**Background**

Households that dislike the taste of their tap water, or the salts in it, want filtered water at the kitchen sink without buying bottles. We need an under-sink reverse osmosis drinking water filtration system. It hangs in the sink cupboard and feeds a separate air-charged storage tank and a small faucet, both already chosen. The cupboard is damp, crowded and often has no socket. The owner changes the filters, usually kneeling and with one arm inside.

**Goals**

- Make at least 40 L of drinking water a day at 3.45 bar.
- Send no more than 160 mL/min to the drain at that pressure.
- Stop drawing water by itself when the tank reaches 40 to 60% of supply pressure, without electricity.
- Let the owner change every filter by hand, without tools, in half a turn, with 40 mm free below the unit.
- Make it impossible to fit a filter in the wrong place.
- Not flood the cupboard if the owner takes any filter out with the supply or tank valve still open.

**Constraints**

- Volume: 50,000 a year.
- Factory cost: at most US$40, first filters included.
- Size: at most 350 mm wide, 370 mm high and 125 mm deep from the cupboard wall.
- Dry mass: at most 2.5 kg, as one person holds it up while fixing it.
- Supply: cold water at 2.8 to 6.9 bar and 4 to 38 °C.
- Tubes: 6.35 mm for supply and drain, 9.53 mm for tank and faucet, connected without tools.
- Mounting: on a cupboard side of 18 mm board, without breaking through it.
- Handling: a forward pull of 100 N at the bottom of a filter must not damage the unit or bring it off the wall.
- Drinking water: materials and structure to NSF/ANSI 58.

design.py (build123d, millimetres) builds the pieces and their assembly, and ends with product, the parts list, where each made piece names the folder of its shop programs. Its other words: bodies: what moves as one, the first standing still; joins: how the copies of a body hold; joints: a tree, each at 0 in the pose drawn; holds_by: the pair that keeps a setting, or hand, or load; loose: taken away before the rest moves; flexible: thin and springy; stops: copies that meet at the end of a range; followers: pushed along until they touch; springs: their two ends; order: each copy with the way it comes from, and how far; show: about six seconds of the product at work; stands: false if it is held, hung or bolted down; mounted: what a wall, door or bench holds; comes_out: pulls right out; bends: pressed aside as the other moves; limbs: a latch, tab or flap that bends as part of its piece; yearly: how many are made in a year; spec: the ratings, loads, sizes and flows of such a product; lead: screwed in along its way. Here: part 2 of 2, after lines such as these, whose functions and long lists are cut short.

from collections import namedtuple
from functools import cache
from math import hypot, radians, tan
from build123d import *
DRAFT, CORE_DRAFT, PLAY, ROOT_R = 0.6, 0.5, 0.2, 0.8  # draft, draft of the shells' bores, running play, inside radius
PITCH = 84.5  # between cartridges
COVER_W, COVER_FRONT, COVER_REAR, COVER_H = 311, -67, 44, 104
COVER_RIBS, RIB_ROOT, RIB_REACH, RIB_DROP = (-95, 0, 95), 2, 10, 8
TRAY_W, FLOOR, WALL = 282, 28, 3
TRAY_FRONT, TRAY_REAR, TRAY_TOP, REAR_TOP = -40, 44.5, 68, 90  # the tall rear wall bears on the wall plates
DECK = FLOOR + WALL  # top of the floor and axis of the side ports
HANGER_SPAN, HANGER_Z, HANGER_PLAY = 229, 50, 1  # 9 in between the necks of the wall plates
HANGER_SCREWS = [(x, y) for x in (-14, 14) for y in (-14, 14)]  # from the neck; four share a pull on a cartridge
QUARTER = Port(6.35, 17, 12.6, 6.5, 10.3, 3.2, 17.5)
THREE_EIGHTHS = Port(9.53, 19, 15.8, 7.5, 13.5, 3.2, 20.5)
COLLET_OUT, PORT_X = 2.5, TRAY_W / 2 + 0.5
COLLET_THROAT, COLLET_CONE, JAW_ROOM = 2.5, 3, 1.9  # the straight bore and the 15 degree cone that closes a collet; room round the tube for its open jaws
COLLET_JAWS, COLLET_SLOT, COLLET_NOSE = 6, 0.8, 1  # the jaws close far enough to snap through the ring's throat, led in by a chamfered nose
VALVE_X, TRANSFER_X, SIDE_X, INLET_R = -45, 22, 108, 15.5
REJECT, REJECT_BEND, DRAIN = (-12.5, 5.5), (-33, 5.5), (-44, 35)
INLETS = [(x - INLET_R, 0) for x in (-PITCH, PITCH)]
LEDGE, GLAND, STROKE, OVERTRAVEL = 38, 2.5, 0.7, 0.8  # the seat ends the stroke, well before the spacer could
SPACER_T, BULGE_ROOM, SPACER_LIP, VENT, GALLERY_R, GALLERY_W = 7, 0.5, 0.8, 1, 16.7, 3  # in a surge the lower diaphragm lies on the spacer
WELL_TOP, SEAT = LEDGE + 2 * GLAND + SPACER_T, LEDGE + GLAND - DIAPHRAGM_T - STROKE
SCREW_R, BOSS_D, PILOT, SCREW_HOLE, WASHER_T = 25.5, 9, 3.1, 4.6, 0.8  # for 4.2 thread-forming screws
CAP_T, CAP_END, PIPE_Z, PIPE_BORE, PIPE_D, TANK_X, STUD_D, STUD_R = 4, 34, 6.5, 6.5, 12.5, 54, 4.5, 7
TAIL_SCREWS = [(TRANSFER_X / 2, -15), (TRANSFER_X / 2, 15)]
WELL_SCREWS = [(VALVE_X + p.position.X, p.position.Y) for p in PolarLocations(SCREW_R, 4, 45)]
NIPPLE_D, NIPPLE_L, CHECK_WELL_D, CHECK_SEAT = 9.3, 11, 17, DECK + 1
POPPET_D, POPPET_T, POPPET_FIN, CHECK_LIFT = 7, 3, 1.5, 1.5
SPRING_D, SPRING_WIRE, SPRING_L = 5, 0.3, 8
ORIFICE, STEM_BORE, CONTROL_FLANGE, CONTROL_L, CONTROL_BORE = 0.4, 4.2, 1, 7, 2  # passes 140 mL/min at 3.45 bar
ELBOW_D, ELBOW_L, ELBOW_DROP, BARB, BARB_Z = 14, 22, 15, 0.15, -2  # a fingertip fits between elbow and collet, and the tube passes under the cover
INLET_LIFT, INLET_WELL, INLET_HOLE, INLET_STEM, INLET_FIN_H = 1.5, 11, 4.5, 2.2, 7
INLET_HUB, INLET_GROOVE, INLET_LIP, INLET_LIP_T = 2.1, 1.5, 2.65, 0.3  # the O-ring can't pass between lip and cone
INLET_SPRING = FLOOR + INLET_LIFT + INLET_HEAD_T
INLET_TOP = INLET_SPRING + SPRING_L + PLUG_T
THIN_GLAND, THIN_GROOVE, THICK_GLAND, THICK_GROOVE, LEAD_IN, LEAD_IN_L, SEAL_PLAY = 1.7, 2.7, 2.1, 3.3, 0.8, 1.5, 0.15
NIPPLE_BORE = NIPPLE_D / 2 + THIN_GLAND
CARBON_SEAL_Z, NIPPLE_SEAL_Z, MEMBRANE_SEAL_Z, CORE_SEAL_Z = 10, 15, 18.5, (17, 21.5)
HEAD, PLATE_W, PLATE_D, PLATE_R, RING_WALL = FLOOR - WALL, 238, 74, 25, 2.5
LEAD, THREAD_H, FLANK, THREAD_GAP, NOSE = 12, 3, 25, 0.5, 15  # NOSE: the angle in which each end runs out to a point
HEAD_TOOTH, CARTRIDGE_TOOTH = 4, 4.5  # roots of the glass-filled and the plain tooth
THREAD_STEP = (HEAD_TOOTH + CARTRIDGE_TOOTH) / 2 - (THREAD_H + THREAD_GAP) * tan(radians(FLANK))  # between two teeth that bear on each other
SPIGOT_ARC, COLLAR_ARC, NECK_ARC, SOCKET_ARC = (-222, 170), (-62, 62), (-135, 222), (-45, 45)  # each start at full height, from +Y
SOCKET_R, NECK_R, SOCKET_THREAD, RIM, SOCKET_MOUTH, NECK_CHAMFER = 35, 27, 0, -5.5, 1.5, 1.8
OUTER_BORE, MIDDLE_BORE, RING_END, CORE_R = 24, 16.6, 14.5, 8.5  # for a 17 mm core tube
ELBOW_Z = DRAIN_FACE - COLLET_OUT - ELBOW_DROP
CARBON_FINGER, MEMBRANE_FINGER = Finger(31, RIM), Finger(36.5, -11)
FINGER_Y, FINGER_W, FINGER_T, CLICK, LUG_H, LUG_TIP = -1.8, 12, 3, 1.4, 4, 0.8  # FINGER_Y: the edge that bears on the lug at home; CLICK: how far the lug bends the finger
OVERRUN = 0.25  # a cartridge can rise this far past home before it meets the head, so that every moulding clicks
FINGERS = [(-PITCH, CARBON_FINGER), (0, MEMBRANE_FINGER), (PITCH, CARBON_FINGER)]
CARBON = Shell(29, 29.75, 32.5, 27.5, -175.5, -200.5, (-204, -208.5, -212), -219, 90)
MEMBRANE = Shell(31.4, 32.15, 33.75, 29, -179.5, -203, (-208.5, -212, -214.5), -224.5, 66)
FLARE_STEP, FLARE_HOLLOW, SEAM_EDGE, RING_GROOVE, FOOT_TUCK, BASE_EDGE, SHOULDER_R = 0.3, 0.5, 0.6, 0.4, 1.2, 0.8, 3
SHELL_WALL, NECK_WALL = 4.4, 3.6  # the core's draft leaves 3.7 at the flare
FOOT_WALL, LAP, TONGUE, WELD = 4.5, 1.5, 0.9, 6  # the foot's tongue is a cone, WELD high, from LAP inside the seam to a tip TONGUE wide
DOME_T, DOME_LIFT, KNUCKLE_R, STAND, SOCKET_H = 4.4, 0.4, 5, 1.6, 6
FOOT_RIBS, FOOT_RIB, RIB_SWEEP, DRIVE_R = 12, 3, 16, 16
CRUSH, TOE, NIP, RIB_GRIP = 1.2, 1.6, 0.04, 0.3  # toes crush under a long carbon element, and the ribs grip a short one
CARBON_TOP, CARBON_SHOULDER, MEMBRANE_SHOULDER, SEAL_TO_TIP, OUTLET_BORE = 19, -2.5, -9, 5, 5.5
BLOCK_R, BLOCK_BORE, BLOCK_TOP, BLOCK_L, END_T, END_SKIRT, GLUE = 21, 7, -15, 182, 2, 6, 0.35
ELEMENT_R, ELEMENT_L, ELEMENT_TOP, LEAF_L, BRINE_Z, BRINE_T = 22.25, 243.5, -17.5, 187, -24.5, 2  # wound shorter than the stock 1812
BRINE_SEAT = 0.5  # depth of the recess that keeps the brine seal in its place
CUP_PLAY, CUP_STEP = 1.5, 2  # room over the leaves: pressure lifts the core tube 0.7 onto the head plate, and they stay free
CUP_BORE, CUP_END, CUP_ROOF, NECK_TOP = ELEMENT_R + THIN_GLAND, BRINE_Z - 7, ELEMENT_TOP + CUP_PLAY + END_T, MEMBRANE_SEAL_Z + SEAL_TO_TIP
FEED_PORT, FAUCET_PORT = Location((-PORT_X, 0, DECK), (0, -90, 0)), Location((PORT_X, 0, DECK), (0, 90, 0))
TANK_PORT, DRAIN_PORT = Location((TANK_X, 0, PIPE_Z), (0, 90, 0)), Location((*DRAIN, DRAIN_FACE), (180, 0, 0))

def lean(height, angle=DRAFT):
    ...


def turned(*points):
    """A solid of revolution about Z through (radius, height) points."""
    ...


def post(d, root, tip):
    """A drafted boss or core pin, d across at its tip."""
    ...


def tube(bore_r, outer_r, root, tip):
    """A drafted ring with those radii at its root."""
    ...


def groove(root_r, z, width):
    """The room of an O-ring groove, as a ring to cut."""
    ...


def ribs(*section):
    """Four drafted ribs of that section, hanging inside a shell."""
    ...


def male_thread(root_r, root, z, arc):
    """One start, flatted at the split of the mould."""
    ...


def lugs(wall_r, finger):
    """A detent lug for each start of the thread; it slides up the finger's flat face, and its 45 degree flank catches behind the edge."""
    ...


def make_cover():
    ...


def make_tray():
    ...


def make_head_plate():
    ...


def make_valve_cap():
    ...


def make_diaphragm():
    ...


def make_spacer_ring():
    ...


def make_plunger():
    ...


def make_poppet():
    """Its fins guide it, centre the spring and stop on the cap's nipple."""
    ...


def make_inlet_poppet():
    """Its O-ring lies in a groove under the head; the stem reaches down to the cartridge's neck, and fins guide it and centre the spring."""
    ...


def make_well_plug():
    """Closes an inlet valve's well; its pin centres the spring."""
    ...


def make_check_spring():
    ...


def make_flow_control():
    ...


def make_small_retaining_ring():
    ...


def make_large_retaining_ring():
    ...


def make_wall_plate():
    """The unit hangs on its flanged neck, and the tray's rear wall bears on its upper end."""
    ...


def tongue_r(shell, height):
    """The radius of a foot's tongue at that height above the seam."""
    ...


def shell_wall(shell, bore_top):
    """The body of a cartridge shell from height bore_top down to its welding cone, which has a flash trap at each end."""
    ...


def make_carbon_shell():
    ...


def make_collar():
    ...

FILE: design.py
def make_membrane_shell():
    neck, bore, stop = OUTER_BORE - SEAL_PLAY, OUTER_BORE - PLAY - NECK_WALL, RING_END - OVERRUN
    with BuildPart() as shell:
        with BuildSketch(Plane.XZ) as section:
            Polygon((MEMBRANE.top_r, MEMBRANE_SHOULDER), (MEMBRANE.top_r, RIM), (NECK_R, RIM + 0.3), (NECK_R, stop - NECK_CHAMFER),
                    (NECK_R - NECK_CHAMFER, stop), (neck, stop), (neck, MEMBRANE_SEAL_Z), (neck - 0.1, NECK_TOP - LEAD_IN_L), (neck - LEAD_IN, NECK_TOP),
                    (bore, NECK_TOP), (bore + 0.15, RING_END - 1.5), (NECK_R - NECK_WALL, RING_END - 5), (NECK_R - NECK_WALL + PLAY, MEMBRANE_SHOULDER), align=None)
            fillet(section.vertices().group_by(Axis.X)[-1].sort_by(Axis.Y)[-1], SHOULDER_R)
        revolve(axis=Axis.Z)
        add(groove(OUTER_BORE - THICK_GLAND, MEMBRANE_SEAL_Z, THICK_GROOVE), mode=Mode.SUBTRACT)
        with PolarLocations(0, 2):
            add(male_thread(NECK_R, CARTRIDGE_TOOTH, SOCKET_THREAD + THREAD_STEP, NECK_ARC))
        add(shell_wall(MEMBRANE, MEMBRANE_SHOULDER))
        add(lugs(MEMBRANE.top_r, MEMBRANE_FINGER))
        # Ribs grip the separator cup, hold it down and let the feed by
        cup_r, cup_top, wall = CUP_BORE + END_T - RIB_GRIP, CUP_ROOF + END_T, MEMBRANE.top_r - SHELL_WALL + 1
        add(ribs((NECK_R - 3.2, MEMBRANE_SHOULDER + 1), (wall, MEMBRANE_SHOULDER + 1), (wall, cup_top - 10), (cup_r + 0.1, cup_top - 6), (cup_r, cup_top),
                 (NECK_R - 3.1, cup_top)))
    return shell.part


def socket_floor(shell):
    return shell.base + DOME_LIFT + DOME_T + 0.5


def dome_centre(shell):
    return 0, shell.base + DOME_LIFT + DOME_T + shell.dome_r

def foot_ribs(shell):
    """Ribs that sweep from a foot's socket up its wall, and take the bending out of the corner."""
    floor, wall = socket_floor(shell), shell.foot_r - FOOT_WALL + 0.6
    with BuildPart() as spokes:
        with BuildSketch(Plane.XY.offset(floor - 0.5)):
            with PolarLocations(CORE_R + 1.5, FOOT_RIBS):
                Rectangle(wall - CORE_R - 1.5, FOOT_RIB, align=(Align.MIN, Align.CENTER))
        extrude(amount=shell.seam + WELD - floor, taper=DRAFT)
        with BuildSketch(Plane.XZ) as bowl:
            with Locations((0, floor + SOCKET_H - 0.5)):
                Rectangle(wall, 2 * RIB_SWEEP, align=Align.MIN)
            fillet(bowl.vertices().sort_by_distance((wall, floor, 0))[0], RIB_SWEEP)
        revolve(axis=Axis.Z, mode=Mode.SUBTRACT)
        with Locations((0, *dome_centre(shell))):
            Sphere(shell.dome_r + DOME_T / 2, mode=Mode.INTERSECT)
    return spokes.part


def foot(shell):
    """A ringed cup whose floor is dished outward inside a stand ring; its socket centres the filter element."""
    r, (upper, middle, lower), bore, top = shell.foot_r, shell.rings, shell.foot_r - FOOT_WALL, shell.seam + WELD
    stand, floor, centre = shell.base_r - STAND, socket_floor(shell), dome_centre(shell)
    with BuildPart() as cup:
        with BuildSketch(Plane.XZ):
            with Locations(centre):
                Circle(shell.dome_r + DOME_T)
            Polygon((0, shell.base), (stand + 1, shell.base), (stand + 1, top), (0, top), align=None, mode=Mode.INTERSECT)
            Polygon((stand, shell.base), (shell.base_r, shell.base), (r - FOOT_TUCK, lower), (r, middle), (r, shell.seam - SEAM_EDGE), (r - SEAM_EDGE, shell.seam),
                    (tongue_r(shell, 0), shell.seam), (tongue_r(shell, WELD), top), (stand - 0.4, top), align=None)
            with Locations((r + 1, upper), (r + 1, middle), (r + 1 - FOOT_TUCK, lower)):
                RegularPolygon(1 + RING_GROOVE, 4, mode=Mode.SUBTRACT)
        revolve(axis=Axis.Z)
        fillet(cup.edges().group_by(Axis.Z)[0].sort_by(SortBy.LENGTH)[-1], BASE_EDGE)
        with BuildSketch(Plane.XY.offset(shell.base + 2 * DOME_LIFT)):  # ribs under the floor, by which the spin welder drives it
            with PolarLocations(DRIVE_R, FOOT_RIBS, 180 / FOOT_RIBS):
                Rectangle(stand + 0.3 - DRIVE_R, RIB_ROOT, align=(Align.MIN, Align.CENTER))
        extrude(amount=2 * DOME_T, taper=-DRAFT)
        with BuildSketch(Plane.XZ) as room:
            with Locations(centre):
                Circle(shell.dome_r)
            Polygon((0, shell.base), (bore - 0.2, shell.base), (bore + 0.1, top), (0, top), align=None, mode=Mode.INTERSECT)
            fillet(room.vertices().sort_by_distance((r, lower, 0))[0], KNUCKLE_R)
        revolve(axis=Axis.Z, mode=Mode.SUBTRACT)
        add(turned((0, floor - 1), (CORE_R + 2.3, floor - 1), (CORE_R + 2.2, floor + SOCKET_H), (CORE_R + 1, floor + SOCKET_H),
                   (CORE_R + PLAY, floor + SOCKET_H - LEAD_IN_L), (CORE_R + PLAY - 0.05, floor), (0, floor)))
        add(foot_ribs(shell))
    return cup.part


def make_carbon_foot():
    return foot(CARBON)


def make_membrane_foot():
    return foot(MEMBRANE)


def end_cup(way):
    """The disc and skirt that are bonded over an end of the carbon block, at z = 0."""
    r, edge = BLOCK_R + GLUE, -way * END_SKIRT
    return turned((0, 0), (r, 0), (r + 0.1, edge + way * LEAD_IN_L), (r + LEAD_IN, edge), (r + END_T, edge), (r + END_T - 0.15, way * END_T), (0, way * END_T))

def make_outlet_cap():
    seal = NIPPLE_SEAL_Z - BLOCK_TOP
    tip, land = seal + SEAL_TO_TIP, NIPPLE_BORE - SEAL_PLAY
    with BuildPart() as cap:
        add(end_cup(1))
        add(turned((0, END_T), (land + lean(seal - END_T), END_T), (land - lean(SEAL_TO_TIP), tip - LEAD_IN_L), (land - LEAD_IN, tip), (0, tip)))
        add(groove(NIPPLE_D / 2, seal, THIN_GROOVE), mode=Mode.SUBTRACT)
        add(post(OUTLET_BORE, 0, tip), mode=Mode.SUBTRACT)
    return cap.part


def make_blind_cap():
    with BuildPart() as cap:
        add(end_cup(-1))
        add(tube(CORE_R - END_T, CORE_R, -END_T, socket_floor(CARBON) - BLOCK_TOP + BLOCK_L))
    return cap.part


def make_separator_cup():
    """Keeps the reject water at the element's top apart from the feed round it; the element slides in it."""
    neck, bore, step = MIDDLE_BORE - SEAL_PLAY, MIDDLE_BORE - 3.5, ELEMENT_TOP + CUP_PLAY
    with BuildPart() as cup:
        with BuildSketch(Plane.XZ):
            Polygon((bore, NECK_TOP), (bore + lean(NECK_TOP - CUP_ROOF), CUP_ROOF), (ELEMENT_R - CUP_STEP - 0.5, CUP_ROOF), (ELEMENT_R - CUP_STEP, step),
                    (CUP_BORE - 0.08, step), (CUP_BORE + 0.08, CUP_END + LEAD_IN_L), (CUP_BORE + LEAD_IN, CUP_END), (CUP_BORE + END_T, CUP_END),
                    (CUP_BORE + END_T - 0.2, CUP_ROOF + END_T), (neck + 0.35, CUP_ROOF + END_T), (neck - 0.05, NECK_TOP - LEAD_IN_L), (neck - LEAD_IN, NECK_TOP), align=None)
        revolve(axis=Axis.Z)
        add(groove(MIDDLE_BORE - THIN_GLAND, MEMBRANE_SEAL_Z, THIN_GROOVE), mode=Mode.SUBTRACT)
    return cup.part


# Bought parts
def make_carbon_block():
    return turned((BLOCK_BORE, 0), (BLOCK_R, 0), (BLOCK_R, -BLOCK_L), (BLOCK_BORE, -BLOCK_L))


def make_membrane_element():
    bottom = socket_floor(MEMBRANE)
    top, leaf_end = bottom + ELEMENT_L, ELEMENT_TOP - LEAF_L
    with BuildPart() as element:
        add(turned((0, bottom), (CORE_R, bottom), (CORE_R, leaf_end), (ELEMENT_R, leaf_end), (ELEMENT_R, BRINE_Z - 3), (ELEMENT_R - BRINE_SEAT, BRINE_Z - 3),
                   (ELEMENT_R - BRINE_SEAT, BRINE_Z + 3), (ELEMENT_R, BRINE_Z + 3), (ELEMENT_R, ELEMENT_TOP), (CORE_R, ELEMENT_TOP),
                   (CORE_R, top), (5, top), (5, leaf_end), (0, leaf_end)))
        add([groove(CORE_R - 1.5, z, THIN_GROOVE) for z in CORE_SEAL_Z], mode=Mode.SUBTRACT)
    return element.part


def make_brine_seal():
    bore = ELEMENT_R - BRINE_SEAT
    return turned((bore, -3), (ELEMENT_R + BRINE_T, -3), (ELEMENT_R + BRINE_T, -1), (ELEMENT_R + 0.8, 3), (bore, 3))


def o_ring(bore, cord):
    return Torus((bore + cord) / 2, cord / 2)


def collet(port):
    r, end = port.tube / 2, -port.seat_l
    with BuildPart() as jaws:
        add(turned((r + 0.1, COLLET_OUT), (r + 2.3, COLLET_OUT), (r + 2.3, 1.3), (r + 1, 1.3), (r + 1, -COLLET_THROAT - 0.3), (r + 1.6, end + 1.3),
                   (r + 1.6, end + COLLET_NOSE), (r + 1, end), (r - 0.1, end), (r - 0.1, end + 1.5), (r + 0.1, end + 2.5)))
        with PolarLocations(0, COLLET_JAWS // 2, angular_range=180):
            Box(port.seat, COLLET_SLOT, port.seat_l, align=(Align.CENTER, Align.CENTER, Align.MAX), mode=Mode.SUBTRACT)
    return jaws.part


def make_drain_elbow():
    stem = HEAD - ELBOW_Z
    with BuildPart() as elbow:
        with BuildSketch():
            Circle(QUARTER.tube / 2)
        extrude(amount=stem)
        with BuildSketch(Plane.XZ.offset(-5)):
            Circle(ELBOW_D / 2)
        extrude(amount=ELBOW_L + 5)
        with BuildSketch():
            Circle(STEM_BORE / 2)
        extrude(amount=stem, mode=Mode.SUBTRACT)
        with BuildSketch(Plane.XZ):
            Circle(STEM_BORE / 2)
        extrude(amount=ELBOW_L, mode=Mode.SUBTRACT)
        with BuildSketch(Plane.XZ.offset(ELBOW_L)):
            Circle(QUARTER.tube / 2)
        extrude(amount=-QUARTER.depth, mode=Mode.SUBTRACT)
    return elbow.part


def make_cap_screw():
    return turned((0, -19), (0.4, -19), (2.1, -15.6), (2.1, 0), (4, 0), (4, 2), (2.6, 3.5), (0, 3.5))


def make_cap_washer():
    return turned((2.15, 0), (4.5, 0), (4.5, WASHER_T), (2.15, WASHER_T))


def make_wall_screw():
    return turned((0, -20), (0.2, -20), (2.5, -14), (2.5, -2.5), (5, 0), (0, 0))


UNIT = Pos(Z=-MEMBRANE.base)
CARBON_PLACES = [UNIT * Pos(X=x) for x in (-PITCH, PITCH)]
HANGERS = [UNIT * Location((x, TRAY_REAR, HANGER_Z), (90, 0, 0)) for x in (-HANGER_SPAN / 2, HANGER_SPAN / 2)]

VALVE = UNIT * Pos(VALVE_X, 0, LEDGE + GLAND)
SPRING_SEATS = [(0, 0, CHECK_SEAT + POPPET_T), *[(*p, INLET_SPRING) for p in INLETS]]
SMALL_PORTS, LARGE_PORTS = [UNIT * FEED_PORT, UNIT * DRAIN_PORT], [UNIT * FAUCET_PORT, UNIT * Pos(Z=WELL_TOP) * TANK_PORT]

if __name__ == "__main__":
    diaphragm, screw, washer, hanger, wall_screw = make_diaphragm(), make_cap_screw(), make_cap_washer(), make_wall_plate(), make_wall_screw()
    shell, collar, carbon_foot = make_carbon_shell(), make_collar(), make_carbon_foot()
    block, outlet_cap, blind_cap = make_carbon_block(), make_outlet_cap(), make_blind_cap()
    spring, inlet_poppet, plug = make_check_spring(), make_inlet_poppet(), make_well_plug()
    assembly = Compound(children=[
        UNIT * make_cover(),  # Cover-1
        UNIT * make_tray(),  # Manifold tray-1
        UNIT * make_head_plate(),  # Head plate-1
        UNIT * Pos(Z=WELL_TOP) * make_valve_cap(),  # Valve cap-1
        VALVE * Rot(X=180) * diaphragm,  # Diaphragm-1
        VALVE * Pos(Z=SPACER_T) * diaphragm,  # Diaphragm-2
        VALVE * make_spacer_ring(),  # Spacer ring-1
        VALVE * make_plunger(),  # Plunger-1
        UNIT * Pos(Z=CHECK_SEAT) * make_poppet(),  # Check poppet-1
        *[UNIT * Pos(*p) * spring for p in SPRING_SEATS],  # Check spring
        *[UNIT * Pos(*p, FLOOR + INLET_LIFT) * Rot(Z=45) * inlet_poppet for p in INLETS],  # Inlet poppet
        *[UNIT * Pos(*p, FLOOR + INLET_LIFT - INLET_GROOVE / 2) * o_ring(4, 1.5) for p in INLETS],  # Inlet O-ring
        *[UNIT * Pos(*p, INLET_TOP) * plug for p in INLETS],  # Well plug
        *[UNIT * Pos(x, 0, WELL_TOP - LEAD_IN_L - THIN_GROOVE / 2) * o_ring(9, 2) for x in (0, TRANSFER_X)],  # Cap O-ring
        *[UNIT * Pos(*p, WELL_TOP + CAP_T) * washer for p in WELL_SCREWS],  # Cap washer
        *[UNIT * Pos(*p, WELL_TOP + CAP_T + WASHER_T * (p in WELL_SCREWS)) * screw for p in WELL_SCREWS + TAIL_SCREWS],  # Cap screw
        *[p * Pos(Z=-QUARTER.seat_l - QUARTER.gland_l / 2) * o_ring(6, 2.5) for p in SMALL_PORTS],  # Small port O-ring
        *[p * make_small_retaining_ring() for p in SMALL_PORTS],  # Small retaining ring
        *[p * collet(QUARTER) for p in SMALL_PORTS],  # Small collet
        *[p * Pos(Z=-THREE_EIGHTHS.seat_l - THREE_EIGHTHS.gland_l / 2) * o_ring(9, 2.5) for p in LARGE_PORTS],  # Large port O-ring
        *[p * make_large_retaining_ring() for p in LARGE_PORTS],  # Large retaining ring
        *[p * collet(THREE_EIGHTHS) for p in LARGE_PORTS],  # Large collet
        UNIT * Pos(*DRAIN, ELBOW_Z) * Rot(Z=-90) * make_drain_elbow(),  # Drain elbow-1
        UNIT * Pos(*DRAIN, HEAD) * make_flow_control(),  # Flow control-1
        *[p * hanger for p in HANGERS],  # Wall plate
        *[p * Pos(*s, 0) * wall_screw for p in HANGERS for s in HANGER_SCREWS],  # Wall screw
        *[p * shell for p in CARBON_PLACES],  # Carbon shell
        *[p * collar for p in CARBON_PLACES],  # Collar
        *[p * carbon_foot for p in CARBON_PLACES],  # Carbon foot
        *[p * Pos(Z=BLOCK_TOP) * block for p in CARBON_PLACES],  # Carbon block
        *[p * Pos(Z=BLOCK_TOP) * outlet_cap for p in CARBON_PLACES],  # Outlet cap
        *[p * Pos(Z=BLOCK_TOP - BLOCK_L) * blind_cap for p in CARBON_PLACES],  # Blind cap
        *[p * Pos(Z=CARBON_SEAL_Z) * o_ring(32, 2.5) for p in CARBON_PLACES],  # Carbon neck O-ring
        *[p * Pos(Z=NIPPLE_SEAL_Z) * o_ring(9, 2) for p in CARBON_PLACES],  # Nipple O-ring
        UNIT * make_membrane_shell(),  # Membrane shell-1
        UNIT * make_membrane_foot(),  # Membrane foot-1
        UNIT * make_separator_cup(),  # Separator cup-1
        UNIT * make_membrane_element(),  # Membrane element-1
        UNIT * Pos(Z=BRINE_Z) * make_brine_seal(),  # Brine seal-1
        UNIT * Pos(Z=MEMBRANE_SEAL_Z) * o_ring(43, 2.5),  # Membrane neck O-ring-1
        UNIT * Pos(Z=MEMBRANE_SEAL_Z) * o_ring(29, 2),  # Cup O-ring-1
        *[UNIT * Pos(Z=z) * o_ring(14, 2) for z in CORE_SEAL_Z],  # Core O-ring
    ])

# Every wetted plastic and rubber is a grade approved for drinking water
MOULDED = {"Cover": "ABS", "Manifold tray": "PP-GF30", "Head plate": "PP-GF30", "Valve cap": "PP-GF30", "Diaphragm": "rubber EPDM",
           "Spacer ring": "acetal (POM)", "Plunger": "acetal (POM)", "Check poppet": "rubber EPDM", "Flow control": "acetal (POM)",
           "Wall plate": "acetal (POM)", "Carbon shell": "PP", "Collar": "PP", "Carbon foot": "PP", "Outlet cap": "ABS", "Blind cap": "ABS",
           "Membrane shell": "PP", "Membrane foot": "PP", "Separator cup": "PP", "Small retaining ring": "PP-GF30", "Large retaining ring": "PP-GF30",
           "Inlet poppet": "acetal (POM)", "Well plug": "PP-GF30"}
FINISH = {"ABS": "white plastic", "PP": "white plastic", "PP-GF30": "light grey plastic", "acetal (POM)": "white plastic", "rubber EPDM": "black rubber"}
O_RINGS = {"Cap O-ring": "9x2", "Small port O-ring": "6x2.5", "Large port O-ring": "9x2.5", "Carbon neck O-ring": "32x2.5", "Nipple O-ring": "9x2",
           "Membrane neck O-ring": "43x2.5", "Cup O-ring": "29x2", "Core O-ring": "14x2", "Inlet O-ring": "4x1.5"}
ELEMENT = "spiral-wound reverse osmosis membrane filter element 44.5 x 243.5, 190 L a day, with brine seal"
Z0 = UNIT.position.Z
BAR, INSIDE = 6.9, 12  # rated pressure; how far the flows begin and end inside the ports
FEED, FAUCET, TANK = [INSIDE - PORT_X, 0, Z0 + DECK], [PORT_X - INSIDE, 0, Z0 + DECK], [TANK_X - INSIDE, 0, Z0 + WELL_TOP + PIPE_Z]
WASTE = [DRAIN[0] - ELBOW_L + INSIDE, DRAIN[1], Z0 + ELBOW_Z]
UP, DOWN = [0, 0, 1], [0, 0, -1]
DROP, COVER_LIFT = 30, 100  # until a cartridge is clear of its head, and the cover of the tray
OFF, TIGHT = -360 * DROP / LEAD, 360 * OVERRUN / LEAD


def put(copies, way, travel):
    return {"put": copies, "from": way, "travel": travel}


def carbon_copies(n):
    return [f"{name}-{n}" for name in ("Carbon shell", "Collar", "Carbon foot", "Carbon block", "Outlet cap", "Blind cap", "Carbon neck O-ring", "Nipple O-ring")]


def carbon_steps(name, n):
    return [{"group": f"{name} element", "steps": [{"put": [f"Carbon block-{n}"]}, put([f"Outlet cap-{n}"], UP, 20), put([f"Blind cap-{n}"], DOWN, 20),
                                                    put([f"Nipple O-ring-{n}"], UP, 15)]},
            {"group": name, "steps": [{"put": [f"Carbon shell-{n}"]}, put([f"Collar-{n}"], UP, 30), put([f"@{name} element"], DOWN, 240),
                                      put([f"Carbon foot-{n}"], DOWN, 20), put([f"Carbon neck O-ring-{n}"], UP, 30)]}]


def port_steps(size, n, way):
    return [put([f"{size} port O-ring-{n}"], way, 20), put([f"{size} retaining ring-{n}"], way, 15), put([f"{size} collet-{n}"], way, 15)]


def inlet_steps(n):
    return [{"group": f"inlet {n}", "steps": [{"put": [f"Inlet poppet-{n}"]}, put([f"Inlet O-ring-{n}"], DOWN, 15)]},
            *[put([copy], UP, 35) for copy in (f"@inlet {n}", f"Check spring-{n + 1}", f"Well plug-{n}")]]


def detent(name, x, finger):
    """A finger of the head plate, which bends outward about its root."""
    face = x + finger.x
    box = [[face - 0.8, FINGER_Y - FINGER_W - 1, finger.tip - 1], [face + FINGER_T + 1, FINGER_Y + 1, HEAD - 0.5]]
    return {"name": f"{name} detent", "of": "Head plate-1", "box": box, "at": [face + FINGER_T / 2, FINGER_Y - FINGER_W / 2, Z0 + HEAD - 0.5],
            "axis": [0, -1, 0], "range": [0, 3.5]}


CARTRIDGES = [("prefilter", -PITCH, "Collar-1"), ("membrane", 0, "Membrane shell-1"), ("postfilter", PITCH, "Collar-2")]

product = {
    "name": "Under-sink reverse osmosis unit",
    "yearly": 50000,
    "pieces": {
        **{name: {"folder": name.lower().replace(" ", "_"), "material": material, "finish": FINISH[material]} for name, material in MOULDED.items()},
        "Check spring": {"folder": "check_spring", "material": "stainless steel 304", "finish": "stainless steel"},
        **{name: {"bought": f"ORING {size}", "material": "rubber EPDM"} for name, size in O_RINGS.items()},
        "Cap screw": {"bought": "TAPPING 4.2x19", "material": "stainless steel 304"},
        "Cap washer": {"bought": "ISO7089 M4", "material": "stainless steel 304"},
        "Wall screw": {"bought": "WOOD 5x20", "material": "stainless steel 304"},  # for a cabinet side of 18 mm or more
        **{f"{size} collet": {"bought": f"push-in collet with steel teeth for {inch} in tube", "material": "acetal (POM)", "finish": "grey plastic", "flexible": True}
           for size, inch in (("Small", "1/4"), ("Large", "3/8"))},
        "Drain elbow": {"bought": "push-in stem elbow, 1/4 in stem and tube, 10 bar", "material": "acetal (POM)", "finish": "white plastic"},
        "Carbon block": {"bought": f"porous carbon block filter {2 * BLOCK_R} x {2 * BLOCK_BORE} x {BLOCK_L} with sediment wrap", "material": "activated carbon", "finish": "black plastic", "grams": 170},
        "Membrane element": {"bought": ELEMENT, "material": "polyamide membrane", "finish": "light blue plastic", "grams": 190},
        "Brine seal": {"bought": ELEMENT, "material": "rubber EPDM", "finish": "black rubber"},
    },
    "bodies": {
        "manifold": ["Manifold tray-1"],
        "cover": ["Cover-1"],
        "prefilter": carbon_copies(1),
        "postfilter": carbon_copies(2),
        "membrane": ["Membrane shell-1", "Membrane foot-1", "Separator cup-1", "Membrane element-1", "Brine seal-1", "Membrane neck O-ring-1",
                     "Cup O-ring-1", "Core O-ring-1", "Core O-ring-2"],
        "plunger": ["Plunger-1"],
        "poppet": ["Check poppet-1"],
        **{f"inlet poppet {n}": [f"Inlet poppet-{n}", f"Inlet O-ring-{n}"] for n in (1, 2)},
    },
    "joins": [
        ["Head plate-1", "Manifold tray-1", "weld"],  # hot-plate weld round every channel
        ["Membrane foot-1", "Membrane shell-1", "weld"],  # spin weld
        *[[f"{piece}-{n}", f"Carbon shell-{n}", "weld"] for piece in ("Collar", "Carbon foot") for n in (1, 2)],  # spin welds
        *[[f"{piece}-{n}", f"Carbon block-{n}", "glue"] for piece in ("Outlet cap", "Blind cap") for n in (1, 2)],  # hot-melt
        *[[f"Outlet cap-{n}", f"Carbon shell-{n}", "press"] for n in (1, 2)], ["Separator cup-1", "Membrane shell-1", "press"],
        *[["Manifold tray-1", f"Wall plate-{n}", "rests"] for n in (1, 2)],
        ["Small retaining ring-1", "Manifold tray-1", "weld"], ["Small retaining ring-2", "Head plate-1", "weld"],  # ultrasonic shear welds
        ["Large retaining ring-1", "Manifold tray-1", "weld"], ["Large retaining ring-2", "Valve cap-1", "weld"],
        *[[f"Well plug-{n}", "Manifold tray-1", "weld"] for n in (1, 2)],
        *[[f"{size} collet-{n}", f"{size} retaining ring-{n}", "snap"] for size in ("Small", "Large") for n in (1, 2)],
        ["Drain elbow-1", "Small collet-2", "clamp"], ["Flow control-1", "Drain elbow-1", "press"],
    ],
    "joints": [
        # The cover only lies on the tray; it may stay on while the valves work and the cartridges are changed
        {"name": "cover", "type": "slide", "on": "manifold", "moves": "cover", "at": [0, 0, Z0 + TRAY_TOP], "axis": UP, "range": [0, COVER_LIFT], "loose": True},
        # After 300 degrees a cartridge is off its thread and is drawn straight down, not turned on
        *[{"name": name, "type": "screw", "on": "manifold", "moves": name, "at": [x, 0, Z0], "axis": UP, "pitch": LEAD, "range": [OFF, TIGHT],
           "comes_out": True, "holds_by": [rim, f"{name} detent"]} for name, x, rim in CARTRIDGES],
        *[{"name": f"inlet {n}", "type": "slide", "on": "manifold", "moves": f"inlet poppet {n}", "at": [*p, Z0 + FLOOR], "axis": DOWN, "range": [-OVERRUN, INLET_LIFT]}
          for n, p in enumerate(INLETS, 1)],
        {"name": "shut-off", "type": "slide", "on": "manifold", "moves": "plunger", "at": [VALVE_X, 0, Z0 + LEDGE + GLAND], "axis": DOWN,
         "range": [0, STROKE], "holds_by": "load"},
        {"name": "check", "type": "slide", "on": "manifold", "moves": "poppet", "at": [0, 0, Z0 + CHECK_SEAT], "axis": UP, "range": [0, CHECK_LIFT], "holds_by": "load"},
    ],
    "limbs": [detent(name, *finger) for (name, _, _), finger in zip(CARTRIDGES, FINGERS)],
    "followers": [*[{"joint": f"inlet {n}", "between": [f"Inlet poppet-{n}", f"Carbon shell-{n}"], "toward": 1} for n in (1, 2)],
                  *[{"joint": f"{name} detent", "between": [f"{name} detent", rim], "toward": -1} for name, _, rim in CARTRIDGES]],
    "stops": [*[{"joint": name, "at": TIGHT, "between": [rim, "Head plate-1"]} for name, _, rim in CARTRIDGES],
              *[{"joint": f"inlet {n}", "at": INLET_LIFT, "between": [f"Inlet poppet-{n}", "Head plate-1"]} for n in (1, 2)],
              # The plunger stops through its diaphragms, open on the cap's studs and shut on the tray's seat
              {"joint": "shut-off", "at": 0, "between": ["Plunger-1", "Diaphragm-2"]},
              {"joint": "check", "at": 0, "between": ["Check poppet-1", "Manifold tray-1"]},
              {"joint": "check", "at": CHECK_LIFT, "between": ["Check poppet-1", "Valve cap-1"]}],
    "bends": [["Diaphragm-1", "Plunger-1"]],  # Diaphragm-2 flexes too, and drives the plunger under tank pressure
    "springs": [{"copy": f"Check spring-{n}", "from": [body, [x, y, Z0 + z]], "to": ["manifold", [x, y, Z0 + z + SPRING_L]]}
                for n, (body, (x, y, z)) in enumerate(zip(("poppet", "inlet poppet 1", "inlet poppet 2"), SPRING_SEATS), 1)],

    "order": [
        *carbon_steps("prefilter", 1), *carbon_steps("postfilter", 2),
        {"group": "separator", "steps": [{"put": ["Separator cup-1"]}, put(["Cup O-ring-1"], UP, 15)]},
        {"group": "element", "steps": [{"put": ["Membrane element-1", "Brine seal-1"]}, put(["Core O-ring-1"], UP, 15), put(["Core O-ring-2"], UP, 15)]},
        {"group": "membrane", "steps": [{"put": ["Membrane shell-1"]}, put(["@separator"], DOWN, 240), put(["@element"], DOWN, 240),
                                        put(["Membrane foot-1"], DOWN, 20), put(["Membrane neck O-ring-1"], UP, 15)]},
        {"group": "cap", "steps": [{"put": ["Valve cap-1"]}, *port_steps("Large", 2, [1, 0, 0]), put(["Cap O-ring-1", "Cap O-ring-2"], DOWN, 15)]},
        {"group": "drain", "steps": [{"put": ["Drain elbow-1"]}, put(["Flow control-1"], UP, 15)]},
        {"group": "unit", "steps": [
            {"put": ["Manifold tray-1"]}, put(["Head plate-1"], DOWN, 15),
            *port_steps("Small", 1, [-1, 0, 0]), *port_steps("Small", 2, DOWN), *port_steps("Large", 1, [1, 0, 0]), *inlet_steps(1), *inlet_steps(2),
            *[put([copy], UP, 40) for copy in ("Diaphragm-1", "Spacer ring-1", "Plunger-1", "Diaphragm-2", "Check poppet-1", "Check spring-1", "@cap")],
            put([f"Cap washer-{n}" for n in range(1, 5)], UP, 25), put([f"Cap screw-{n}" for n in range(1, 7)], UP, 35),
            put(["@drain"], DOWN, 40),
            *[{**put([f"@{name}"], DOWN, DROP), "lead": LEAD, "at": [x, 0, Z0]} for name, x, _ in CARTRIDGES]]},
        # On the cabinet's wall
        {"put": ["Wall plate-1", "Wall plate-2"]}, put([f"Wall screw-{n}" for n in range(1, 9)], [0, -1, 0], 30),
        put(["@unit"], UP, 35), put(["Cover-1"], UP, COVER_LIFT),
    ],
    "show": [{"move": {"cover": COVER_LIFT}, "seconds": 1}, {"move": {"check": CHECK_LIFT}, "seconds": 0.4},
             {"move": {"check": 0, "shut-off": STROKE}, "seconds": 0.4}, {"move": {"prefilter": OFF, "shut-off": 0}, "seconds": 1},
             {"move": {"membrane": OFF, "postfilter": OFF}, "seconds": 1}, {"move": {"membrane": 0, "postfilter": 0}, "seconds": 1},
             {"move": {"prefilter": 0}, "seconds": 1}, {"move": {"cover": 0}, "seconds": 1}],
    "spec": {
        "size": [COVER_W, None, 330],
        "loads": [*[{"in": copy, "bar": BAR} for copy in ("Carbon shell-1", "Carbon foot-1", "Membrane shell-1", "Membrane foot-1", "Valve cap-1", "Head plate-1", "Manifold tray-1")],
                  *[{"on": copy, "newtons": 100, "way": [0, -1, 0]} for copy in ("Carbon foot-1", "Membrane foot-1")]],  # a hand's pull
        "flows": [{"of": "water", "bar": BAR, "in": FEED, "out": out, "open": {"shut-off": 0, "check": CHECK_LIFT}, "shut": {"shut-off": STROKE}, "bore": bore}
                  for out, bore in ((FAUCET, 2), (TANK, 2), (WASTE, ORIFICE))],
    },
    "stands": False,
    "mounted": [*[f"Wall screw-{n}" for n in range(1, 9)], "Wall plate-1", "Wall plate-2"],
}
